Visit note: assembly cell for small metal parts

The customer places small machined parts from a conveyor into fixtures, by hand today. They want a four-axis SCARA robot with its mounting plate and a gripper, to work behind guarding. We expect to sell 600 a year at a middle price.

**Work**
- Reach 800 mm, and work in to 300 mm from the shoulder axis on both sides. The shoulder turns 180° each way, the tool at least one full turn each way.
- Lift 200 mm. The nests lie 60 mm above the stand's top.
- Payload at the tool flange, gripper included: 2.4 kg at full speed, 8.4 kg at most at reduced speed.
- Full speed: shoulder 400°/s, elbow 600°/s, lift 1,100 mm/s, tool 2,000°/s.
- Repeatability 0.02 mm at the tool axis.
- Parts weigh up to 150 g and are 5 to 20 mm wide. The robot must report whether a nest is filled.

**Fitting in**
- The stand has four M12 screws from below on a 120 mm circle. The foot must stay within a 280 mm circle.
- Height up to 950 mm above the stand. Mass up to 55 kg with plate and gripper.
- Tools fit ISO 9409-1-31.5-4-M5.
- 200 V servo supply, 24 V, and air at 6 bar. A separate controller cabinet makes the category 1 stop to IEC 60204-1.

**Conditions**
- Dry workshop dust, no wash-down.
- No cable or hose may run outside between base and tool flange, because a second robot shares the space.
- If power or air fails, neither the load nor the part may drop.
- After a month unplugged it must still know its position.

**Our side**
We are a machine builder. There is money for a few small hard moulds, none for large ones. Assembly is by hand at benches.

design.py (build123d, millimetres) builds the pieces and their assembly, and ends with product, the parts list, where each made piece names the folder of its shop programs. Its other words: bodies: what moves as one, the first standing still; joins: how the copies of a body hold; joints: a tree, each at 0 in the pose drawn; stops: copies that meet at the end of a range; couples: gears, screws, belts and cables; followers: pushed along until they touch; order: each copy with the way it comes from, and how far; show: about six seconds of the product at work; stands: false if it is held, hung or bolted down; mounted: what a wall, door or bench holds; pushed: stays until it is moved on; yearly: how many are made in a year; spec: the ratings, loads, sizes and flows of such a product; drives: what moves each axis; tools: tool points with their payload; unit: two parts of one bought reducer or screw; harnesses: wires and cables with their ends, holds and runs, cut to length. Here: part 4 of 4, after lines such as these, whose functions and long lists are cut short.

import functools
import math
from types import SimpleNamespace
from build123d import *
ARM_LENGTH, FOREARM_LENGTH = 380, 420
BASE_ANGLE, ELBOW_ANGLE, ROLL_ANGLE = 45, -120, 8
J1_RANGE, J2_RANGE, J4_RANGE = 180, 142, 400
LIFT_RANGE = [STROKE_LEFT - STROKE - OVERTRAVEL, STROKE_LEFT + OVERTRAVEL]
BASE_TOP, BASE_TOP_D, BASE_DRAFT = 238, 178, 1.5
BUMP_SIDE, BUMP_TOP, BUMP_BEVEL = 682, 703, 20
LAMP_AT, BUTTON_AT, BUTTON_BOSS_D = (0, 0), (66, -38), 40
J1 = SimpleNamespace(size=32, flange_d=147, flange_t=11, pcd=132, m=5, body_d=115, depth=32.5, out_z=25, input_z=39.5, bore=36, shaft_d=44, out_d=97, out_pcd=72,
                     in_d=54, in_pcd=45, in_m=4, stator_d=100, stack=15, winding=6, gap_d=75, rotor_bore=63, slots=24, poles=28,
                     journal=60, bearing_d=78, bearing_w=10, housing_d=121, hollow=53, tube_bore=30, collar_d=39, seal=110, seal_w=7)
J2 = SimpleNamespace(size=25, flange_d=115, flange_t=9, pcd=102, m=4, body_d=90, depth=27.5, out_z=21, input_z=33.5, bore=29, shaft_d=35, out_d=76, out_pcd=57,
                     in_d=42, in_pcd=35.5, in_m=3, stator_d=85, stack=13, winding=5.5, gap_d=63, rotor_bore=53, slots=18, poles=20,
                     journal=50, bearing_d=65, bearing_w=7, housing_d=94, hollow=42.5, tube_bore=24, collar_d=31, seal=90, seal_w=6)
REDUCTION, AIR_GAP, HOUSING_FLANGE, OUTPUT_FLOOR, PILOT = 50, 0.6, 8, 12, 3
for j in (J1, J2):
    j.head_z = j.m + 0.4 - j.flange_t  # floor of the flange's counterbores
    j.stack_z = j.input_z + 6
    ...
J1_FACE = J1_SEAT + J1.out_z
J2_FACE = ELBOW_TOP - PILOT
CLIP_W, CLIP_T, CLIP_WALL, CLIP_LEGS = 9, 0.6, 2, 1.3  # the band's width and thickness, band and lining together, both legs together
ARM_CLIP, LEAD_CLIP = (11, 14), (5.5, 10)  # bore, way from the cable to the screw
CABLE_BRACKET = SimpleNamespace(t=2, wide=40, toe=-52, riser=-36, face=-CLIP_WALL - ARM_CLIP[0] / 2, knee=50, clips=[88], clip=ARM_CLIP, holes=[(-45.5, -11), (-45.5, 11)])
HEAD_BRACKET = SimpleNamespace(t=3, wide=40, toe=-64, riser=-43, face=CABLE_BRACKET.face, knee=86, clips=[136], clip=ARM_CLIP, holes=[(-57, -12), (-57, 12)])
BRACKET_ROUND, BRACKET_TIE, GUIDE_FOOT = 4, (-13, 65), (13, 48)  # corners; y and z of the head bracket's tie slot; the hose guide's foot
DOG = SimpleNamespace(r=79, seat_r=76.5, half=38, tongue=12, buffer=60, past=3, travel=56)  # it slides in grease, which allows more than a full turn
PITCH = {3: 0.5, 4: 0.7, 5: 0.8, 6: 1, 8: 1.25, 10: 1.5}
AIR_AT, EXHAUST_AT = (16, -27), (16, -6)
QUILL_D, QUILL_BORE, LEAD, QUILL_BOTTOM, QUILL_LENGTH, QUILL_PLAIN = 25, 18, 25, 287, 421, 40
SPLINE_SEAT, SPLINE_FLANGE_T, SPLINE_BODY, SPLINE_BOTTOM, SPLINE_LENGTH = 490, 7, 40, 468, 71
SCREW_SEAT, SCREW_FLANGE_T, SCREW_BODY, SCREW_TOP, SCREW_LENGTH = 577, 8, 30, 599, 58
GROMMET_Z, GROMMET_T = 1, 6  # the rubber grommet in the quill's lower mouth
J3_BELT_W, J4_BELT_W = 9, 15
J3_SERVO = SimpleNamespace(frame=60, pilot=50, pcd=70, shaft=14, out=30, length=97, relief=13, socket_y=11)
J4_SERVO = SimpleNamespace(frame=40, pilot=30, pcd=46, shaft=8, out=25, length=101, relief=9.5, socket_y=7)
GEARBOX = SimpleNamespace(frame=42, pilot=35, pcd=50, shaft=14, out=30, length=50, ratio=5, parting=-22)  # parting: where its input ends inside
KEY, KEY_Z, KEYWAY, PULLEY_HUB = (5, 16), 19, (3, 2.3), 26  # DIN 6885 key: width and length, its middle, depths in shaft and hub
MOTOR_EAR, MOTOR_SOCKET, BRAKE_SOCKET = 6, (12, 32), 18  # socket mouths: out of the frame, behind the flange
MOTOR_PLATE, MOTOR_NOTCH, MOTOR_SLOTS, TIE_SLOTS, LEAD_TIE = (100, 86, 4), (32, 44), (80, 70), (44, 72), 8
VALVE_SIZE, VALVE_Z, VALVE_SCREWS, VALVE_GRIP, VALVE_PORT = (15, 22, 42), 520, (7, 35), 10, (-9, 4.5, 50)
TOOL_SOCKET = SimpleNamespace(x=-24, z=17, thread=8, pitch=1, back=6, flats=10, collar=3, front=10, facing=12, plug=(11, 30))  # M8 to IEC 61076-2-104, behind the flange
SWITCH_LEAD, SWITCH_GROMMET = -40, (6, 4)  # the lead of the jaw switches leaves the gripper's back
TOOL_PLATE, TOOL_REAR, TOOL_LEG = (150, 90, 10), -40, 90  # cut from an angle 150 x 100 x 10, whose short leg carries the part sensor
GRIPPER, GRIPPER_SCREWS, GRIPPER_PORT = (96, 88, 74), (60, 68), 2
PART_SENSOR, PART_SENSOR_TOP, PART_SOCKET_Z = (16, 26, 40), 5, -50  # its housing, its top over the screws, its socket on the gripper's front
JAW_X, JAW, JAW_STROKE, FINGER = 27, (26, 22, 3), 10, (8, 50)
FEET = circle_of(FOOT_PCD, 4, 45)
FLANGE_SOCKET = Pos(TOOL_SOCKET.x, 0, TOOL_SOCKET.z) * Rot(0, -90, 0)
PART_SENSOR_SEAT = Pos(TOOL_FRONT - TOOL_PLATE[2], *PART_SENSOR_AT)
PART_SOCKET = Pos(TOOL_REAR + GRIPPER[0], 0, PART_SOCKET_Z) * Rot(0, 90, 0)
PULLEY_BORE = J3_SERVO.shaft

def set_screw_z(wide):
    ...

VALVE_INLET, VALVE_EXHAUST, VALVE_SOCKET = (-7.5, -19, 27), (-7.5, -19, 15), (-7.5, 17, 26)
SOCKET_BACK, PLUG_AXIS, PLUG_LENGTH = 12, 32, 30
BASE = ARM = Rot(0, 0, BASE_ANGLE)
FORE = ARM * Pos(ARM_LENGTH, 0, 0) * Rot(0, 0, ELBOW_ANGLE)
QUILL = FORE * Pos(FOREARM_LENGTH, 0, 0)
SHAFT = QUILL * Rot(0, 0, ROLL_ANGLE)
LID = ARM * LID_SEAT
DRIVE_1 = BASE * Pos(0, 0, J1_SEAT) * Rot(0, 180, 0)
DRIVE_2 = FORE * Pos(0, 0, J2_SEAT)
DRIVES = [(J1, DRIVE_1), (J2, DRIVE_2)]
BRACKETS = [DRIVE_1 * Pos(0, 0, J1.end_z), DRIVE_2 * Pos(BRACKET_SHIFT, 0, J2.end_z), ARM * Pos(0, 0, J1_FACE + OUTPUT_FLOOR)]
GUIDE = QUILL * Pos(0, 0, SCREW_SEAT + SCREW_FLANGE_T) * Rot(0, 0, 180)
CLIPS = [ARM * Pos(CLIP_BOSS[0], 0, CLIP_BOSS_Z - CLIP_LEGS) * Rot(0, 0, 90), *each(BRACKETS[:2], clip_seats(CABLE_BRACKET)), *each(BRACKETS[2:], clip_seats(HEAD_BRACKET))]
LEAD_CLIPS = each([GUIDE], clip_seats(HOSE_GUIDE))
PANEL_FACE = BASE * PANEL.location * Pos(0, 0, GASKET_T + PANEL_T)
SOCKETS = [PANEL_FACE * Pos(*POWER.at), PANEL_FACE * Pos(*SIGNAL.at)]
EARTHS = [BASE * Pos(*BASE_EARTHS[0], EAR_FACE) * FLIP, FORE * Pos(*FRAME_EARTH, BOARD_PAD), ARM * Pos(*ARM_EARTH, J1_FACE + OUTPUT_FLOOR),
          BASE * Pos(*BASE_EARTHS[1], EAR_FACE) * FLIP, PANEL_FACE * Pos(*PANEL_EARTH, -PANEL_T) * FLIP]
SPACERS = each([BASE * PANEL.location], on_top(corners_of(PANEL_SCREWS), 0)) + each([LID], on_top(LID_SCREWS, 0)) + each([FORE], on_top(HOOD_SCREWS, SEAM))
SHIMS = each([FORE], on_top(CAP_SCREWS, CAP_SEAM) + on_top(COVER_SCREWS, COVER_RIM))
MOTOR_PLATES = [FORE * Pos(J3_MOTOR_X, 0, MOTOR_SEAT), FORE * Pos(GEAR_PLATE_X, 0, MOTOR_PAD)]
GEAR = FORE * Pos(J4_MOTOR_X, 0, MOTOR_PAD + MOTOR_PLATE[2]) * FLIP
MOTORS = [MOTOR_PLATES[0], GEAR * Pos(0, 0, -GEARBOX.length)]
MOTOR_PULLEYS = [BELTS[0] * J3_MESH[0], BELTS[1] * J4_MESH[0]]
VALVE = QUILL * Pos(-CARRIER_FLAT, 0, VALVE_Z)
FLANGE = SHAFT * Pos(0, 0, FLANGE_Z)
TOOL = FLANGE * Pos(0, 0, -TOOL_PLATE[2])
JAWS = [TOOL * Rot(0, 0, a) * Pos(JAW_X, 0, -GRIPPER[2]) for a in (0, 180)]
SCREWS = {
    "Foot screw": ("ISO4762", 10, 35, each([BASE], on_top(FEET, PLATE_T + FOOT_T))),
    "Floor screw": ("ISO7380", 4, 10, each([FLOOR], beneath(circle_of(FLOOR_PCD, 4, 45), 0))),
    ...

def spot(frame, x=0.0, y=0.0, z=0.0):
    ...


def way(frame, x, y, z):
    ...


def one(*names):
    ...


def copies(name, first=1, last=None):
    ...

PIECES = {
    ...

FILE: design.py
    "Tool dowel": {"bought": "ISO2338 5x16"},
}
for name in ("Gripper screw", "Sensor screw"):
    PIECES[name]["finish"] = "bright steel"
for name, z in (("J3 motor pulley", set_screw_z(J3_BELT_W)), ("J4 motor pulley", set_screw_z(J4_BELT_W))):
    PIECES[name]["threads"] = [{"male": False, "d": 4, "pitch": PITCH[4], "from": [PULLEY_HUB / 2, 0, z], "to": [PULLEY_BORE / 2, 0, z]}]


def bracket_pieces(k):
    """The bracket in the base (1), the forearm (2) or the head (3), and its screws."""
    return (f"Cable bracket-{k}", copies("Bracket screw", 2 * k - 1, 2 * k)) if k < 3 else ("Head bracket-1", copies("Head bracket screw"))


def bracket_set(k):
    bracket, feet = bracket_pieces(k)
    return [bracket, f"Cable clip-{k + 1}", f"Bracket clip screw-{k}", f"Clip nut-{k}", *feet]


def earth_set(k):
    return [f"Earth lock washer-{k}", f"Earth screw-{k}"]


def rotor_set(k):
    return one(*[f"J{k} {name}" for name in ("wave generator", "rotor shaft", "rotor", "bearing inner ring", "snap ring", "encoder ring")]) + copies(f"J{k} shaft screw") + copies("Ring set screw", 2 * k - 1, 2 * k)


# The belts and the nuts' balls run round, but are listed with the forearm that carries them
BODIES = {
    "base": one("Base"),
    "stop dog": one("Stop dog"),
    "first arm": one("First arm", "J1 reducer output", "J2 reducer output", "J1 cable tube", "J2 cable tube", "Shoulder lid", "Lid gasket", "Elbow cover",
                     "Elbow gasket", "Cable clip", "Clip screw", "Elbow stop")
    + copies("J1 cable bush", 1, 2) + copies("J2 cable bush", 1, 2) + copies("Gasket spacer", 5, 6) + bracket_set(3) + earth_set(3)
    + copies("Elbow buffer", 1, 2) + copies("Stop screw", 1, 2) + copies("Output dowel", 1, 2)
    + [c for name in ("J1 output screw", "J2 output screw", "Lid screw", "Elbow cover screw") for c in copies(name)],
    "forearm": one("Forearm frame", "Hood", "Hood gasket", "Quill cap", "Belt cover", "Lamp", "Brake button", "Forearm board", "J2 reducer housing", "J2 motor housing", "J2 stator",
                   "J2 bearing outer ring", "J2 wave washer", "J2 seal", "Spline nut housing", "Screw nut housing", "Nut carrier", "J3 motor", "J4 motor", "J4 gearbox housing",
                   "Motor plate", "Gearbox plate", "J3 belt", "J4 belt", "Valve", "Hose guide", "Cap gasket", "Belt cover gasket")
    + copies("Gasket spacer", 7, len(SPACERS)) + copies("Gasket shim", 1, len(SHIMS)) + bracket_set(2) + earth_set(2)
    + copies("Lead clip", 1, 2) + copies("Bracket clip screw", 4, 5) + copies("Clip nut", 4, 5)
    + ["Drive dowel-2", "Encoder board-2", *copies("Encoder standoff", 3, 4), *copies("Encoder screw", 3, 4), *copies("Board standoff", 1, 4),
       *copies("Motor plate washer", 1, 8), *copies("Nut ball bearing", 1, 4)]
    + [c for name in ("J2 flange screw", "J2 unit screw", "Spline nut screw", "Screw nut screw", "Motor screw", "J4 motor screw", "Gearbox screw", "Motor plate screw", "Valve screw",
                      "Board screw", "Hood screw", "Cap screw", "Belt cover screw") for c in copies(name)],
    "spline nut": one("Spline nut", "Spline nut pulley") + copies("J4 pulley screw"),
    "quill": one("Quill", "Quill bush", "Stop collar", "Collar screw", "Circlip", "Tool flange", "Flange clamp screw", "Flange lock screw", "Gripper plate", "Centring bush", "Tool dowel",
                 "Quill grommet", "Part sensor", "Throttle", "Gripper body", "Tool socket", "Tool plug")
    + copies("Bumper", 1, 2) + copies("Tool screw") + copies("Gripper screw") + copies("Sensor screw"),
    "screw nut": one("Screw nut", "Screw nut pulley") + copies("J3 pulley screw"),
    "J1 rotor": rotor_set(1),
    "J2 rotor": rotor_set(2),
    "J3 rotor": one("J3 motor shaft", "J3 motor pulley", "Motor key", "Pulley set screw"),
    "J4 rotor": one("J4 motor shaft", "J4 gearbox input", "Gearbox clamp screw"),
    "J4 output": one("J4 gearbox output", "J4 motor pulley") + ["Motor key-2", "Pulley set screw-2"],
    "front jaw": one("Gripper jaw", "Finger", "Finger pad") + copies("Finger screw", 1, 2),
    "rear jaw": ["Gripper jaw-2", "Finger-2", "Finger pad-2"] + copies("Finger screw", 3, 4),
}

# Stators, rotors and cable tubes are slip fits in anaerobic retaining compound.
JOINS = [one(a, b) + [how] for n in ("J1", "J2") for a, b, how in (
    (f"{n} stator", f"{n} motor housing", "glue"), (f"{n} rotor", f"{n} rotor shaft", "glue"), (f"{n} bearing inner ring", f"{n} rotor shaft", "press"), (f"{n} cable tube", "First arm", "glue"))]
JOINS += [one(a, b) + [how] for a, b, how in (
    ("J1 seal", "J1 reducer housing", "press"), ("J2 seal", "J2 reducer housing", "press"), ("Foot dowel", "Mounting plate", "press"), ("J4 gearbox input", "J4 motor shaft", "clamp"),
    ("Stop collar", "Quill", "clamp"), ("Circlip", "Quill", "snap"), ("Quill bush", "Quill", "press"), ("Tool flange", "Quill", "clamp"), ("Bumper", "Stop collar", "glue"),
    ("Centring bush", "Gripper plate", "press"), ("Tool dowel", "Gripper plate", "press"), ("Quill grommet", "Quill", "press"))]
JOINS += [one(f"{n} snap ring", f"{n} rotor shaft") + ["snap"] for n in ("J1", "J2")]
JOINS += [[f"{n} cable bush-{k}", f"{n} cable tube-1", "snap"] for n in ("J1", "J2") for k in (1, 2)]
JOINS += [join for k in (1, 2) for join in ([f"Drive dowel-{k}", f"J{k} motor housing-1", "press"], [f"Finger pad-{k}", f"Finger-{k}", "glue"])]
JOINS += [[f"Output dowel-{k}", f"J{k} reducer output-1", "press"] for k in (1, 2)]
JOINS += [["Foot dowel-2", "Mounting plate-1", "press"], ["Bumper-2", "Tool flange-1", "glue"]]


# ---------------------------------------------------------------- order of assembly

ABOVE, BELOW = [0, 0, 1], [0, 0, -1]


def put(side, travel, *items):
    """One step for each item: a copy, a group, or a list of copies that don't touch."""
    return [{"put": [item] if isinstance(item, str) else item, "from": side, "travel": travel} for item in items]


def group(name, first, *steps):
    return [{"group": name, "steps": [{"put": first}, *sum(steps, [])]}]


def bracket_steps(k, side):
    """The clip is closed round the threaded harness at its mark; then the bracket is screwed down."""
    (bracket, feet), at = bracket_pieces(k), BRACKETS[k - 1]
    return (group(f"bracket {k}", [bracket], put(way(at, 1, 0, 0), 30, f"Cable clip-{k + 1}", f"Bracket clip screw-{k}"), put(way(at, -1, 0, 0), 70, f"Clip nut-{k}"))
            + put(side, 200, f"@bracket {k}", feet))


def encoder_steps(k, side):
    return put(side, 60, copies("Encoder standoff", 2 * k - 1, 2 * k), f"Encoder board-{k}", copies("Encoder screw", 2 * k - 1, 2 * k))


def drive_group(k, side, *more):
    n, back = f"J{k}", [-v for v in side]
    return (group(f"{n} stator set", one(f"{n} motor housing"), put(back, 90, f"{n} stator-1"), put(side, 90, f"Drive dowel-{k}"))
            + group(f"{n} drive", one(f"{n} reducer housing", f"{n} reducer output", f"{n} wave generator"),
                    put(side, 110, f"{n} rotor shaft-1", copies(f"{n} shaft screw"), f"{n} rotor-1", f"@{n} stator set"), put(back, 40, copies(f"{n} unit screw"), f"Output dowel-{k}"),
                    put(side, 40, f"{n} wave washer-1", one(f"{n} bearing inner ring", f"{n} bearing outer ring"), f"{n} snap ring-1", f"{n} encoder ring-1"),
                    *[put(way(SCREWS["Ring set screw"][3][i - 1], 0, 0, 1), 90, f"Ring set screw-{i}") for i in (2 * k - 1, 2 * k)], *more))


def tube_group(n, side):
    return group(f"{n} tube", one(f"{n} cable tube"), put([-v for v in side], 20, f"{n} cable bush-1"), put(side, 20, f"{n} cable bush-2"))


def motor_steps(k, n, side, first, *steps):
    return (group(f"{n} motor set", first, *steps,
                  put(way(MOTOR_PULLEYS[k - 1], -1, 0, 0), 50, f"Motor key-{k}"), put(side, 40, f"{n} motor pulley-1"), put(way(MOTOR_PULLEYS[k - 1], 1, 0, 0), 50, f"Pulley set screw-{k}"))
            + put(ABOVE, 260, f"@{n} motor set", copies("Motor plate washer", 4 * k - 3, 4 * k), copies("Motor plate screw", 4 * k - 3, 4 * k))
            + [{"put": [f"{n} belt-1"], "in_place": "wound"}])


OUTWARD = way(PANEL_FACE, 0, 0, 1)
ORDER = [
    {"put": ["Base-1"]},
    *drive_group(1, BELOW, encoder_steps(1, BELOW)),
    *put(ABOVE, 40, copies("Stop buffer", 1, 2), copies("Stop screw", 3, 4), "Stop dog-1"),
    *put(ABOVE, 200, "@J1 drive", copies("J1 flange screw"), "J1 seal-1"),
    *put(BELOW, 40, *earth_set(1), *earth_set(4)),
    *tube_group("J1", BELOW),
    *tube_group("J2", ABOVE),
    *group("arm", one("First arm"), put(BELOW, 60, "@J1 tube"), put(ABOVE, 150, "@J2 tube", copies("Elbow buffer", 1, 2), "Elbow stop-1", copies("Stop screw", 1, 2))),
    *put(ABOVE, 220, "@arm", copies("J1 output screw"), *earth_set(3)),
    *drive_group(2, ABOVE),
    *group("forearm", one("Forearm frame"), put(BELOW, 130, "@J2 drive", copies("J2 flange screw"), "J2 seal-1")),
    *put(ABOVE, 150, "@forearm", *earth_set(2)),
    *put(BELOW, 80, copies("J2 output screw")),
    *encoder_steps(2, ABOVE),
    *put(ABOVE, 80, "Nut carrier-1"),
    *put(BELOW, 90, one("Spline nut housing", "Spline nut") + copies("Nut ball bearing", 1, 2), copies("Spline nut screw"), "Spline nut pulley-1", copies("J4 pulley screw")),
    *put(ABOVE, 80, one("Screw nut housing", "Screw nut") + copies("Nut ball bearing", 3, 4), copies("Screw nut screw", 1, 2) + copies("Screw nut screw", 5, 6), "Screw nut pulley-1", copies("J3 pulley screw")),
    *put(BELOW, 260, "Quill-1"),
    *put(BELOW, 30, "Quill grommet-1"),
    *put(ABOVE, 30, "Bumper-1", "Stop collar-1", "Circlip-1", "Quill bush-1"),
    *put(way(SHAFT, 0, 1, 0), 30, "Collar screw-1"),
    *[{"put": item, "path": [[40 * v for v in way(FORE, -1, 0, 0)], [0, 0, 200]]} for item in (one("Valve"), copies("Valve screw"))],
    *group("guide", one("Hose guide"), put(way(GUIDE, 1, 0, 0), 30, copies("Lead clip", 1, 2), copies("Bracket clip screw", 4, 5)), put(way(GUIDE, -1, 0, 0), 30, copies("Clip nut", 4, 5))),
    {"put": ["@guide"], "path": [[40 * v for v in way(GUIDE, 1, 0, 0)], [0, 0, 200]]},
    *put(ABOVE, 140, copies("Screw nut screw", 3, 4)),
    *motor_steps(2, "J4", BELOW, one("J4 gearbox housing", "J4 gearbox input", "J4 gearbox output"), put(ABOVE, 120, one("J4 motor", "J4 motor shaft"), copies("J4 motor screw")),
                 put(way(GEAR, 0, 1, 0), 50, "Gearbox clamp screw-1"), put(BELOW, 50, "Gearbox plate-1", copies("Gearbox screw"))),
    *motor_steps(1, "J3", ABOVE, one("J3 motor", "J3 motor shaft"), put(ABOVE, 50, "Motor plate-1"), put(BELOW, 110, copies("Motor screw"))),
    *put(ABOVE, 80, copies("Board standoff", 1, 4), "Forearm board-1", copies("Board screw")),
    # The arm's harness is finished and tested on the bench with its panel; its small plugs are drawn through both joints one after another.
    *group("panel", one("Connector plate"), put(OUTWARD, 40, one("Power socket", "Signal socket", "Air inlet", "Air exhaust"), copies("Socket screw"), "Earth screw-5"),
           put([-v for v in OUTWARD], 20, one("Air inlet nut", "Air exhaust nut"), "Earth lock washer-5", "Earth nut-1")),
    *put(OUTWARD, 50, "Connector gasket-1", copies("Gasket spacer", 1, 4), "@panel", copies("Panel screw")),
    *bracket_steps(1, BELOW),
    *bracket_steps(3, ABOVE),
    *put(BELOW, 80, "Cable clip-1", "Clip screw-1"),
    *bracket_steps(2, ABOVE),
    *put(BELOW, 210, "Belt cover gasket-1", copies("Gasket shim", 4, 7), "Belt cover-1", copies("Belt cover screw")),
    # Hoses and wires are drawn out through the grommet to be connected, and drawn back from above as flange and gripper go on.
    *put(BELOW, 60, "Bumper-2", "Tool flange-1"),
    *put(way(SHAFT, 1, 0, 0), 40, "Flange lock screw-1"),
    *put(way(SHAFT, 0, 1, 0), 40, "Flange clamp screw-1"),
    *put(way(SHAFT, -1, 0, 0), 40, "Tool socket-1"),
    *group("tool plate", one("Gripper plate"), put(ABOVE, 30, one("Centring bush", "Tool dowel"))),
    *group("gripper", ["Gripper body-1", "Gripper jaw-1", "Gripper jaw-2"], put(ABOVE, 30, "Throttle-1")),
    *put(BELOW, 110, "@tool plate", copies("Tool screw"), "@gripper", "Part sensor-1"),
    *put(way(SHAFT, 1, 0, 0), 40, copies("Sensor screw")),
    {"put": copies("Gripper screw"), "path": [[0, 0, 40], [200 * v for v in way(SHAFT, 1, 0, 0)]]},
    *put(way(SHAFT, -1, 0, 0), 40, "Tool plug-1"),
    *[step for k in (1, 2) for step in group(f"finger {k}", [f"Finger-{k}"], put(way(JAWS[k - 1], -1, 0, 0), 30, f"Finger pad-{k}"))],
    *put(BELOW, 60, "@finger 1", "@finger 2", copies("Finger screw")),
    *put(ABOVE, 220, "Hood gasket-1", copies("Gasket spacer", 7, len(SPACERS))),
    *group("hood", one("Hood"), put(ABOVE, 50, "Cap gasket-1", copies("Gasket shim", 1, 3), "Quill cap-1", one("Lamp", "Brake button")), put(BELOW, 130, copies("Cap screw"))),
    *put(ABOVE, 260, "@hood"),
    *[{"put": copies("Hood screw")[k::2], "path": [[0, 0, -55], [90 * v for v in way(FORE, 0, side, 0)], [250 * v for v in way(FORE, 1, 0, 0)]]} for k, side in enumerate((1, -1))],
    *put(way(LID, 0, 0, 1), 50, "Lid gasket-1", copies("Gasket spacer", 5, 6), "Shoulder lid-1", copies("Lid screw")),
    *put(BELOW, 40, "Elbow gasket-1", "Elbow cover-1", copies("Elbow cover screw"), "Floor gasket-1", "Base floor-1", copies("Floor screw")),
    *group("stand", one("Mounting plate"), put(ABOVE, 30, copies("Foot dowel", 1, 2))),
    *put(BELOW, 30, "@stand"),
    *[{"put": [name], "path": [[0, 0, 45], spot(BASE, x, y)]} for name, (x, y) in zip(copies("Foot screw"), FEET)],
    *put(OUTWARD, 40, one("Power plug", "Signal plug")),
]


# ---------------------------------------------------------------- wiring
# The controller and its mains fuses stand in their own cabinet. Its two-channel stop circuit makes a category 1 stop (IEC 60204-1): the servos brake to rest,
# the brake relay drops, and then the torque is taken off. Without torque or without power, relay contacts short all four motors' phases, which brakes them.
# Power socket:  servo stages, 200 V: J1 4 A, J2 3.5 A, J3 1.5 A, J4 1.1 A, up to three times that at peak, each with a thermal model of its motor;
#                earth to the castings of base, first arm and forearm, to both servo motors, and by a strap to the connector plate;
#                hood and metal covers are bonded by their screws, on seats bare of paint.
# Signal socket: each encoder has a screened link of its own to its servo stage, read at 16 kHz: BiSS-C at 5 MHz for J1 and J2 (clock and data pairs),
#                RS-485 at 2.5 Mbit/s for J3 and J4 (one pair each); the encoders and the servo stages terminate their ends;
#                each has its own current-limited 5 V on a screened pair, 0.14 A at most, of which 0.12 V is lost with 5 m of 0.5 mm2 controller cable;
#                +24 V 0.8 A, fused on the forearm board, for the brake release button and the tool; its return, 0V, meets the encoders' GND only in the cabinet;
#                a 24 V relay output for the J3 and J4 brakes (0.3 A each), outputs for the gripper valve (0.04 A) and the lamp (0.02 A);
#                four user lines to the socket in the tool flange: the jaw sensors report "open" and "part held" on two, the part sensor "nest filled" on the third, and one is spare.
#                Each screen has its own pin and is earthed at both ends: at its servo stage, and through the boards' standoffs.
# Backup cell:   3.6 V 2.6 Ah on the forearm board; it feeds only the turn counters of J1 and J2 (30 microamperes together), also when the robot is unplugged.
#                0.1 F on each encoder board keeps its count for half an hour without the cell.
# Joints:        single wires, and screened cables and hoses of 3 mm at most, lie loose and greased between the clips, so that each twists by itself.
# Quill:         two hoses and six wires rise in the hose guide's two clips, loop through the cap and run down the bore to the grommet; they twist over that whole length.
# Air:           6 bar to the valve, and from it through the quill to the gripper; the exhaust is piped back to the base.
#                The gripper is shut when the valve has no current, and the non-return inlet keeps it so if the supply fails;
#                its springs keep it shut when the trapped air has leaked away.

PHASES = [("U", "brown"), ("V", "black"), ("W", "grey")]
USER_LINES = [(f"USER{k}", colour, 0.05) for k, colour in enumerate(("black", "white", "grey", "pink"), 1)]
TOOL_LINES = [("TOOL", "brown", 0.2), ("0V", "blue", 0.2), *USER_LINES]
CONTROL_LINES = [("+24V", "orange", 0.8), ("0V", "blue", 0.9), ("BRAKE", "violet", 0.6), ("VALVE", "yellow", 0.04), ("LAMP", "green", 0.02), *USER_LINES]
TOOL_PINS = (1, 3, 4, 2, 5, 6)  # as on sensors: plus on 1, minus on 3, the first output on 4


def end(on, by, frame, at, out, **more):
    return {"on": on, "by": by, "at": spot(frame, *at), "out": way(frame, *out), **{k: way(frame, *v) if k == "row" else v for k, v in more.items()}}


def tie(on, frame, at, along):
    return {"tie": on, "at": spot(frame, *at), "along": way(frame, *along)}


def clipped(k, along):
    return {"by": f"Cable clip-{k + 1}", "at": spot(CLIPS[k], z=CLIP_WALL + ARM_CLIP[0] / 2), "along": way(CLIPS[k], 0, along, 0)}


def led(frame, *points):
    return [spot(frame, *point) for point in points]


def on_board(ref):
    return {"board": "Forearm board-1", "ref": ref}


def motor_socket(k, by, side, rise=0):
    (out, z), m = MOTOR_SOCKET, (J3_SERVO, J4_SERVO)[k]
    return end(f"J{k + 3} motor-1", by, MOTORS[k], (-out - m.frame / 2, side * m.socket_y, rise - z), (-1, 0, 0), row=(0, 0, 1))


def phase_plug(k, side, **more):
    """An inline pair at the bracket's edge: upright in the base, level in the forearm."""
    out, row = [((0, 0, side), (1, 0, 0)), ((side, 0, 0), (0, 0, 1))][k]
    return end(f"Cable bracket-{k + 1}", "Micro-Fit 3", BRACKETS[k], (CABLE_BRACKET.riser, -CABLE_BRACKET.wide / 2 - 3.6, CABLE_BRACKET.knee), out, row=row, **more)


def stator_leads(k, size, amps, length):
    """The winding's own leads; their housing goes on once they are through the motor housing."""
    j, frame = DRIVES[k]
    return {"name": f"J{k + 1} motor leads", "after": f"J{k + 1} stator-1",
            "ends": {"stator": end(f"J{k + 1} stator-1", "lead", frame, (0, -j.lead_r, j.stack_z + j.stack + j.winding), (0, 0, 1), row=(1, 0, 0), pitch=1.8),
                     "plug": phase_plug(k, -1, fitted_in_place=True, after=f"Bracket screw-{2 * k + 2}")},
            "runs": [twisted("stator", length, *led(frame, (0, -j.lead_r - 2, j.end_z + 2), [(-14, -j.lead_r - 4, j.end_z + 18), (6, -26, j.end_z + 44)][k]), "plug")],
            "wires": [[f"{phase}{k + 1}", f"stator.{pin}", f"plug.{pin}", f"{size} mm2 PTFE {colour}", amps] for pin, (phase, colour) in enumerate(PHASES, 1)]}


def earth(k, *out):
    return end(f"Earth screw-{k + 1}", "ring M4", EARTHS[k], (0, 0, 0), (*out, 0), row=(0, 0, 1))


def phases(n, size, amps):
    return [[f"{phase}{n}", f"power.{3 * n - 2 + k}", f"m{n}.{k + 1}", f"{size} mm2 PTFE flex {colour}", amps] for k, (phase, colour) in enumerate(PHASES)]


def screened(a, b, pairs, first, second):
    """Twisted pairs in one screen; two of them lie as a star quad. first, second: the pins at each end, the screen's last."""
    cores = [core for pair in pairs for core in pair] + [("SCREEN", "drain")]
    return {"kind": f"{2 * len(pairs)}x0.14 screened robot cable, FEP", "d": (2.6, 3, 4, 4.4)[len(pairs) - 1], "from": a, "to": b,
            "cores": [[net, str(one_end), str(other), *more] for (net, *more), one_end, other in zip(cores, first, second)]}


def pins(first, last, *more):
    return [*range(first, last + 1), *more]


def supply(net, amps):
    return (net, "red", amps), ("GND", "black", amps)


def pair(*names):
    """A data pair; two names where its nets are named differently at its two ends."""
    return [(">".join(f"{name}_{pole}" for name in names), colour, 0.03) for pole, colour in zip("PN", ("green", "yellow") if "CLOCK" in names[0] else ("white", "blue"))]


def brake_wires(plug):
    return [["COIL", f"{plug}.1", "brake.1", "AWG24 PTFE violet", 0.3], ["0V", f"{plug}.2", "brake.2", "AWG24 PTFE black", 0.3]]


def twisted(*via):
    return {"via": list(via), "cover": "twisted"}


def braided(*via):
    return {"via": list(via), "cover": "braid"}


def hose(a, b):
    return {"kind": "PU hose 3x2", "d": 3, "from": a, "to": b}


def controller_cable(name, k, kind, d, length, points, out):
    return {"name": f"{name} cable", "ends": {"plug": end(f"{name} socket-1", f"M23 {(17, 35)[k]}", SOCKETS[k], (-PLUG_LENGTH, 0, PLUG_AXIS), (-1, 0, 0), drawn=f"{name} plug-1"),
                                              "away": {"by": "open", "at": points[-1], "out": out}},
            "runs": [["plug", length, *points[:-1], "away"]], "cables": [{"kind": kind, "d": d, "from": "plug", "to": "away"}]}


def plate_ties(side, d):
    return {f"post{k}": tie("Motor plate-1", MOTOR_PLATES[0], (s * TIE_SLOTS[0] / 2, side * (MOTOR_PLATE[1] + d) / 2, MOTOR_PLATE[2] / 2), (1, 0, 0)) for k, s in ((1, -1), (2, 1))}


HARNESSES = [
    {"name": "Arm", "after": "Gasket spacer-4",
     "ends": {"power": end("Connector plate-1", "M23 17", SOCKETS[0], (0, 0, -SOCKET_BACK), (0, 0, -1), drawn="Power socket-1"),
              "signal": end("Connector plate-1", "M23 35", SOCKETS[1], (0, 0, -SOCKET_BACK), (0, 0, -1), drawn="Signal socket-1"),
              "air": end("Air inlet-1", "fitting", PANEL_FACE, (*AIR_AT, -12), (0, 0, -1)), "exhaust": end("Air exhaust-1", "fitting", PANEL_FACE, (*EXHAUST_AT, -12), (0, 0, -1)),
              "m1": phase_plug(0, 1, mates="J1 motor leads.plug"), "m2": phase_plug(1, 1, mates="J2 motor leads.plug"),
              "m3": motor_socket(0, "Micro-Fit 2x2", -1), "m4": motor_socket(1, "Micro-Fit 2x2", 1),
              "e1": {"board": "Encoder board-1", "ref": "J1"}, "board": on_board("J1"), "links": on_board("J9"),
              "pe1": earth(0, 0, -1), "pe2": earth(2, -1, 0), "pe3": earth(1, 1, 0),
              "valve": end("Valve-1", "fitting", VALVE, VALVE_INLET, (0, -1, 0)), "vent": end("Valve-1", "fitting", VALVE, VALVE_EXHAUST, (0, -1, 0))},
     "holds": {"base": clipped(1, -1), "head": clipped(3, 1), "elbow": clipped(0, -1), "arch": clipped(2, -1), **plate_ties(-1, 9),
               "fork": {"at": spot(BASE, -58, 10, 61), "along": way(BASE, 5, 0, -3)},
               "leg": tie("Head bracket-1", BRACKETS[2], (HEAD_BRACKET.riser, -HEAD_BRACKET.wide / 2 - 1, BRACKET_TIE[1]), (0, 0, -1))},
     "runs": [["power", 160, *led(BASE, (-58, -6, 92), (-46, -3, 50), (-18, 0, 40)), "base"],
              ["signal", 32, "fork", 96, *led(BASE, (-24, 3, 38)), "base"],
              ["air", 136, *led(BASE, (-55, -12, 48), (-22, -5, 38)), "base"],
              ["exhaust", 138, *led(BASE, (-58, -16, 68), (-26, -8, 40)), "base"],
              twisted("power", 165, *led(BASE, (-40, -28, 92), (22, -28, 76)), "m1"),
              ["power", 172, *led(BASE, (-50, -30, 96), (0, -32, 50)), "pe1"],
              ["fork", 130, *led(BASE, (-36, 32, 66), (-6, 44, 105)), "e1"],
              ["base", 380, *led(BASE, (0, 0, 120), (0, 0, 165), (0, 0, 275), (14, -26, 345)), "head"],
              braided("head", 368, *led(ARM, (8, 0, 440), (32, 0, 449), (70, 0, 434), (120, 0, 420), (200, 0, 412)), "elbow"),
              ["head", 135, *led(ARM, (-6, -14, 442), (-28, -30, 412)), "leg", 98, *led(ARM, (-42, -30, 304), (-22, -42, 284)), "pe2"],
              ["elbow", 398, *led(ARM, (ARM_LENGTH - 12, 0, 420), (ARM_LENGTH - 2, 0, 460)), *led(FORE, (0, 0, 550), (0, 0, 640), (9, 0, 669), (36, 0, 684), (68, 0, 668)), "arch"],
              ["arch", 100, *led(FORE, (84, -12, 580)), "board"],
              ["arch", 94, *led(FORE, (84, 1, 580)), "links"],
              twisted("arch", 85, *led(FORE, (88, -8, 606), (82, -21, 598)), "m2"),
              ["arch", 170, *led(FORE, (86, 14, 586), (88, 50, 560), (86, 54, 516)), "pe3"],
              twisted("arch", 128, *led(FORE, (100, -5, 572)), "m3"),
              braided("arch", 150, *led(FORE, (98, -12, 594), (140, -42, 589)), "post1", 46, "post2"),
              ["post2", 95, *led(FORE, (256, -38, 586), (275, -16, 580)), "m4"],
              ["post2", 175, *led(FORE, (300, -46, 575), (345, -46, 552), (366, -37, 548)), "valve"],
              ["post2", 180, *led(FORE, (300, -46, 566), (345, -46, 540), (366, -37, 536)), "vent"]],
     "wires": phases(1, 0.75, 4) + phases(2, 0.5, 3.5) + phases(3, 0.5, 1.5) + phases(4, 0.5, 1.1)
     + [["PE", f"power.{pin}", to, "0.75 mm2 PTFE flex green-yellow"] for pin, to in zip(range(13, 18), ("m3.4", "m4.4", "pe1.1", "pe2.1", "pe3.1"))]
     + [[net, f"signal.{pin}", f"board.{pin}", f"AWG24 PTFE flex {colour}", amps] for pin, (net, colour, amps) in enumerate(CONTROL_LINES, 1)],

     "cables": [*[screened("signal", "links", [supply(f"+5V_J{n}", 0.14), pair(f"DATA{n}")], pins(5 * n - 5, 5 * n - 1), pins(5 * n - 6, 5 * n - 2)) for n in (3, 4)],
                screened("signal", "links", [supply("+5V_J2", 0.12)], pins(20, 22), pins(1, 3)),
                screened("signal", "links", [pair("CLOCK2"), pair("DATA2")], pins(23, 27), pins(4, 8)),
                screened("signal", "e1", [supply("+5V_J1>+5V", 0.12), pair("CLOCK1", "CLOCK"), pair("DATA1", "DATA")], pins(28, 34), pins(1, 6, 9)),
                screened("board", "e1", [supply("VBAT", 0.02)], pins(10, 12), pins(7, 8, 10)),
                hose("air", "valve"), hose("exhaust", "vent")]},
    {"name": "Earth strap", "after": "Gasket spacer-4", "ends": {"plate": earth(4, 0, 1), "base": earth(3, 0, -1)},
     "runs": [["plate", 170, *led(BASE, (-80, 20, 88), (-45, 22, 50), (-20, -25, 32)), "base"]], "wires": [["PE", "plate.1", "base.1", "0.75 mm2 PTFE flex green-yellow"]]},
    stator_leads(0, 0.75, 4, 86),
    stator_leads(1, 0.5, 3.5, 100),
    {"name": "J2 encoder", "after": "Bracket screw-4", "ends": {"board": on_board("J2"), "encoder": {"board": "Encoder board-2", "ref": "J1"}},
     "runs": [["board", 150, *led(FORE, (68, 28, 575), (32, 40, 600)), "encoder"]],
     "cables": [screened("board", "encoder", [supply("+5V_J2>+5V", 0.12), pair("CLOCK2", "CLOCK"), pair("DATA2", "DATA"), supply("VBAT", 0.02)], pins(1, 9), pins(1, 9))]},
    {"name": "J3 encoder", "after": "Bracket screw-4", "ends": {"board": {**on_board("J3"), "keyed": "label"}, "encoder": motor_socket(0, "JST PH 5", 1)},
     "runs": [["board", 72, *led(FORE, (122, 10, 560)), "encoder"]], "cables": [screened("board", "encoder", [supply("+5V_J3", 0.14), pair("DATA3")], pins(1, 5), pins(1, 5))]},
    {"name": "J3 brake", "after": "Bracket screw-4", "ends": {"board": on_board("J5"), "brake": motor_socket(0, "JST XH 2", 0, BRAKE_SOCKET)},
     "runs": [twisted("board", 95, *led(FORE, (114, 6, 576)), "brake")], "wires": brake_wires("board")},
    {"name": "J4 and valve", "after": "Bracket screw-4",
     "ends": {"board": {**on_board("J4"), "keyed": "label"}, "output": on_board("J6"), "release": on_board("J8"), "encoder": motor_socket(1, "JST PH 5", -1), "brake": motor_socket(1, "JST XH 2", 0, BRAKE_SOCKET),
              "coil": end("Valve-1", "JST PH 2", VALVE, VALVE_SOCKET, (0, 1, 0), row=(1, 0, 0))},
     "holds": plate_ties(1, 5),
     "runs": [["board", 115, *led(FORE, (125, 34, 580)), "post1"], twisted("output", 125, *led(FORE, (116, 40, 584)), "post1"), twisted("release", 135, *led(FORE, (114, 32, 586)), "post1"),
              braided("post1", 45, "post2"), ["post2", 95, *led(FORE, (258, 38, 586), (280, 16, 580)), "encoder"], twisted("post2", 110, *led(FORE, (260, 36, 578), (278, 6, 563)), "brake"),
              twisted("post2", 170, *led(FORE, (300, 43, 575), (358, 38, 549)), "coil")],
     "cables": [screened("board", "encoder", [supply("+5V_J4", 0.14), pair("DATA4")], pins(1, 5), pins(1, 5))],
     "wires": brake_wires("release") + [["VALVE", "output.1", "coil.1", "AWG26 PTFE yellow", 0.04], ["0V", "output.2", "coil.2", "AWG26 PTFE black", 0.04]]},
    {"name": "Hood", "after": "Hood gasket-1",
     "ends": {"board": on_board("J7"), "button": end("Brake button-1", "lead", FORE, (*BUTTON_AT, BUMP_TOP - 20.5), (0, 0, -1), row=(1, 0, 0), pitch=3),
              "lamp": end("Lamp-1", "lead", FORE, (*LAMP_AT, BUMP_TOP - 12), (0, 0, -1), row=(1, 0, 0), pitch=3)},
     "runs": [twisted("board", 255, *led(FORE, (100, -42, 590), (50, -56, 610), (40, -48, 645)), "button"), twisted("board", 315, *led(FORE, (125, 5, 600), (70, 45, 630), (-15, 40, 645), (-8, 12, 668)), "lamp")],
     "wires": [["FUSED", "board.1", "button.1", "AWG24 PTFE orange", 0.6], ["BUTTON", "board.2", "button.2", "AWG24 PTFE violet", 0.6],
               ["LAMP", "board.3", "lamp.1", "AWG24 PTFE green", 0.02], ["0V", "board.4", "lamp.2", "AWG24 PTFE black", 0.02]]},
    {"name": "Tool", "after": "Valve screw-2",
     "ends": {"board": {**on_board("J10"), "after": "Bracket screw-4"},
              "tool": end("Tool flange-1", "M8 6", FLANGE * FLANGE_SOCKET, (0, 0, -TOOL_SOCKET.back), (0, 0, -1), drawn="Tool socket-1", fitted_in_place=True),
              **{name: end("Valve-1", "fitting", VALVE, (VALVE_PORT[0], s * VALVE_PORT[1], VALVE_PORT[2]), (0, 0, 1)) for name, s in (("outlet2", 1), ("outlet4", -1))},
              **{name: end("Gripper body-1", "fitting", TOOL, (0, s * VALVE_PORT[1], GRIPPER_PORT), (0, 0, 1)) for name, s in (("close", 1), ("open", -1))}},
     "holds": {"post": {**tie("Motor plate-1", MOTOR_PLATES[0], (LEAD_TIE, MOTOR_PLATE[1] / 2 - 2, -1.7), (1, 0, 0)), "after": "Bracket screw-4"},
               **{f"clip{k}": {"by": f"Lead clip-{k}", "at": spot(at, z=CLIP_WALL + LEAD_CLIP[0] / 2), "along": ABOVE} for k, at in enumerate(LEAD_CLIPS, 1)},
               "mouth": {"by": "Quill grommet-1", "at": spot(SHAFT, z=QUILL_BOTTOM + GROMMET_Z + GROMMET_T / 2), "along": BELOW, "after": "Gripper screw-4"}},
     "runs": [braided("board", 130, *led(FORE, (124, 32, 564), (165, 46, 580)), "post", 212, *led(FORE, (245, 46, 580), (330, 30, 562), (362, 24, 560), (369, 10, 573)), "clip1"),
              ["outlet2", 28, "clip1"], ["outlet4", 28, "clip1"],
              ["clip1", 43, "clip2", 690, *led(QUILL, (-50, 0, 765), (-25, 0, 790), (0, 0, 765), (0, 0, 600), (0, 0, 400)), "mouth"],
              ["mouth", 28, "tool"], ["mouth", 40, "close"], ["mouth", 40, "open"]],
     "wires": [[net, f"board.{k}", f"tool.{pin}", f"AWG26 PTFE flex {colour}", amps] for k, (pin, (net, colour, amps)) in enumerate(zip(TOOL_PINS, TOOL_LINES), 1)],
     "cables": [hose("outlet2", "close"), hose("outlet4", "open")]},
    {"name": "Jaw sensors", "after": "Tool plug-1",
     "ends": {"plug": end("Tool socket-1", "M8 6", FLANGE * FLANGE_SOCKET, (0, 0, TOOL_SOCKET.plug[1]), (0, 0, 1), drawn="Tool plug-1", keyed="pins, where the socket has sleeves"),
              "gripper": end("Gripper body-1", "lead", TOOL, (TOOL_REAR - SWITCH_GROMMET[1], 0, SWITCH_LEAD), (-1, 0, 0), row=(0, 1, 0), pitch=0.8)},
     "runs": [["plug", 115, *led(TOOL, (-80, 0, -6)), "gripper"]],
     "cables": [{"kind": "5x0.08 sensor cable", "d": 3, "from": "plug", "to": "gripper",
                 "cores": [[net, str(pin), str(pin), colour, 0.05] for pin, (net, colour, amps) in zip(TOOL_PINS, TOOL_LINES[:5])]}]},
    {"name": "Part sensor", "after": "Sensor screw-2",
     "ends": {"plug": end("Gripper body-1", "M8 4", TOOL * PART_SOCKET, (0, 0, 1), (0, 0, 1), exit=ABOVE),
              "sensor": end("Part sensor-1", "lead", TOOL * PART_SENSOR_SEAT, (-PART_SENSOR[0] / 2, 0, PART_SENSOR_TOP + SWITCH_GROMMET[1]), (0, 0, 1), row=(0, 1, 0), pitch=0.8)},
     "runs": [["plug", 64, "sensor"]],
     "cables": [{"kind": "3x0.08 sensor cable", "d": 2.5, "from": "plug", "to": "sensor",
                 "cores": [[net, str(pin), str(pin), colour, 0.03] for pin, (net, colour) in zip(TOOL_PINS, (("TOOL", "brown"), ("0V", "blue"), ("USER3", "black")))]}]},
    controller_cable("Power", 0, "motor cable", 12, 96, [[-139, -56, 91], [-150, -63, 48]], [-0.11, 0.48, 0.87]),
    controller_cable("Signal", 1, "signal cable", 10, 92, [[-148, -35, 70], [-152, 15, 82]], [-0.2, -0.95, -0.2]),
]


def hinge(name, on, moves, frame, z, **more):
    return {"name": name, "type": "hinge", "on": on, "moves": moves, "at": spot(frame, z=z), "axis": ABOVE, **more}


product = {
    "name": "Four-axis enclosed SCARA robot, 800 mm reach",
    "yearly": 600,
    "pieces": PIECES,
    "bodies": BODIES,
    "joins": JOINS,
    "joints": [
        # The ranges are the controller's monitored limits; the hard stops lie 3 degrees past the shoulder's and 1 past the elbow's.
        hinge("shoulder", "base", "first arm", BASE, J1_FACE, range=[-J1_RANGE, J1_RANGE]),
        hinge("elbow", "first arm", "forearm", FORE, J2_FACE, range=[-J2_RANGE - ELBOW_ANGLE, J2_RANGE - ELBOW_ANGLE]),
        hinge("roll", "forearm", "spline nut", QUILL, SPLINE_SEAT, range=[-J4_RANGE, J4_RANGE]),
        {"name": "lift", "type": "slide", "on": "spline nut", "moves": "quill", "at": spot(QUILL, z=SPLINE_SEAT), "axis": ABOVE, "range": LIFT_RANGE},
        # One valve works both jaws, which always move together; each has a joint and a drive of its own here
        {"name": "grip", "type": "slide", "on": "quill", "moves": "front jaw", "at": spot(JAWS[0], z=10), "axis": way(JAWS[0], -1, 0, 0), "range": [0, JAW_STROKE]},
        {"name": "rear grip", "type": "slide", "on": "quill", "moves": "rear jaw", "at": spot(JAWS[1], z=10), "axis": way(JAWS[1], -1, 0, 0), "range": [0, JAW_STROKE]},
        hinge("shoulder rotor", "base", "J1 rotor", DRIVE_1, J1.bearing_z),
        hinge("elbow rotor", "forearm", "J2 rotor", DRIVE_2, J2.bearing_z),
        hinge("lift nut", "forearm", "screw nut", QUILL, SCREW_SEAT),
        hinge("lift rotor", "forearm", "J3 rotor", MOTORS[0], 0),
        hinge("roll pulley", "forearm", "J4 output", GEAR, 0),
        hinge("roll rotor", "forearm", "J4 rotor", MOTORS[1], 0),
        hinge("dog", "base", "stop dog", BASE, BASE_TOP, range=[-DOG.travel, DOG.travel]),
    ],
    "followers": [{"joint": "dog", "between": ["Stop dog-1", "First arm-1"], "pushed": True}],
    "stops": [{"joint": "lift", "at": LIFT_RANGE[0], "between": ["Bumper-1", "Screw nut pulley-1"]},
              {"joint": "lift", "at": LIFT_RANGE[1], "between": ["Bumper-2", "Spline nut pulley-1"]},
              {"joint": "dog", "at": DOG.travel, "between": ["Stop dog-1", "Stop buffer-1"]},
              {"joint": "dog", "at": -DOG.travel, "between": ["Stop dog-1", "Stop buffer-2"]}],
    "couples": [
        {"follows": "shoulder rotor", "drive": "shoulder", "ratio": -REDUCTION, "between": one("J1 wave generator", "J1 reducer output"), "unit": True},
        {"follows": "elbow rotor", "drive": "elbow", "ratio": REDUCTION, "between": one("J2 wave generator", "J2 reducer output"), "unit": True},
        # The screw nut also turns one to one with the roll, to keep the quill's height; a couple has only one driver
        {"follows": "lift nut", "drive": "lift", "ratio": -360 / LEAD, "between": one("Screw nut", "Quill"), "unit": True},
        {"follows": "lift rotor", "drive": "lift nut", "between": one("J3 motor pulley", "Screw nut pulley"), "belt": "J3 belt-1"},
        {"follows": "roll pulley", "drive": "roll", "between": one("J4 motor pulley", "Spline nut pulley"), "belt": "J4 belt-1"},
        {"follows": "roll rotor", "drive": "roll pulley", "ratio": GEARBOX.ratio, "between": one("J4 gearbox input", "J4 gearbox output"), "unit": True},
    ],
    "drives": [  # Full speed is for 2.4 kg; with 8.4 kg the arm runs at 65 %. The arm's peaks are what its reducers allow. Both nuts are braked, and together they hold the quill.
        {"joint": "shoulder", "by": one("J1 stator", "J1 rotor"), "rated": 76, "peak": 216, "speed": 400},
        {"joint": "elbow", "by": one("J2 stator", "J2 rotor"), "rated": 39, "peak": 98, "speed": 600},
        {"joint": "lift", "by": one("J3 motor", "J3 motor shaft"), "rated": 205, "peak": 500, "speed": 1100, "brake": True, "with": "roll"},  # peak limited for the elbow's bearing
        {"joint": "roll", "by": one("J4 motor", "J4 motor shaft"), "rated": 4.3, "peak": 12, "speed": 2000, "brake": True},
        {"joint": "grip", "by": one("Gripper body", "Gripper jaw"), "rated": 140, "peak": 140, "speed": 100},
        {"joint": "rear grip", "by": ["Gripper body-1", "Gripper jaw-2"], "rated": 140, "peak": 140, "speed": 100},
    ],
    "tools": [{"on": "Tool flange-1", "at": spot(FLANGE), "payload_kg": 8.4}],
    "harnesses": HARNESSES,
    "order": ORDER,
    "show": [
        {"move": {"lift": -70}, "seconds": 0.6},
        {"move": {"grip": 9, "rear grip": 9}, "seconds": 0.3},
        {"move": {"lift": 110}, "seconds": 0.7},
        {"move": {"shoulder": -110, "elbow": 170, "roll": 180}, "seconds": 1.6},
        {"move": {"lift": -70}, "seconds": 0.7},
        {"move": {"grip": 0, "rear grip": 0}, "seconds": 0.3},
        {"move": {"lift": 60}, "seconds": 0.5},
        {"move": {"shoulder": 0, "elbow": 0, "roll": 0, "lift": 0}, "seconds": 1.5},
    ],
    "stands": False,
    "mounted": ["Mounting plate-1"],
    "spec": {"grams": 40000 + 6500 + 2000},  # robot; mounting plate and gripper, both estimated
}
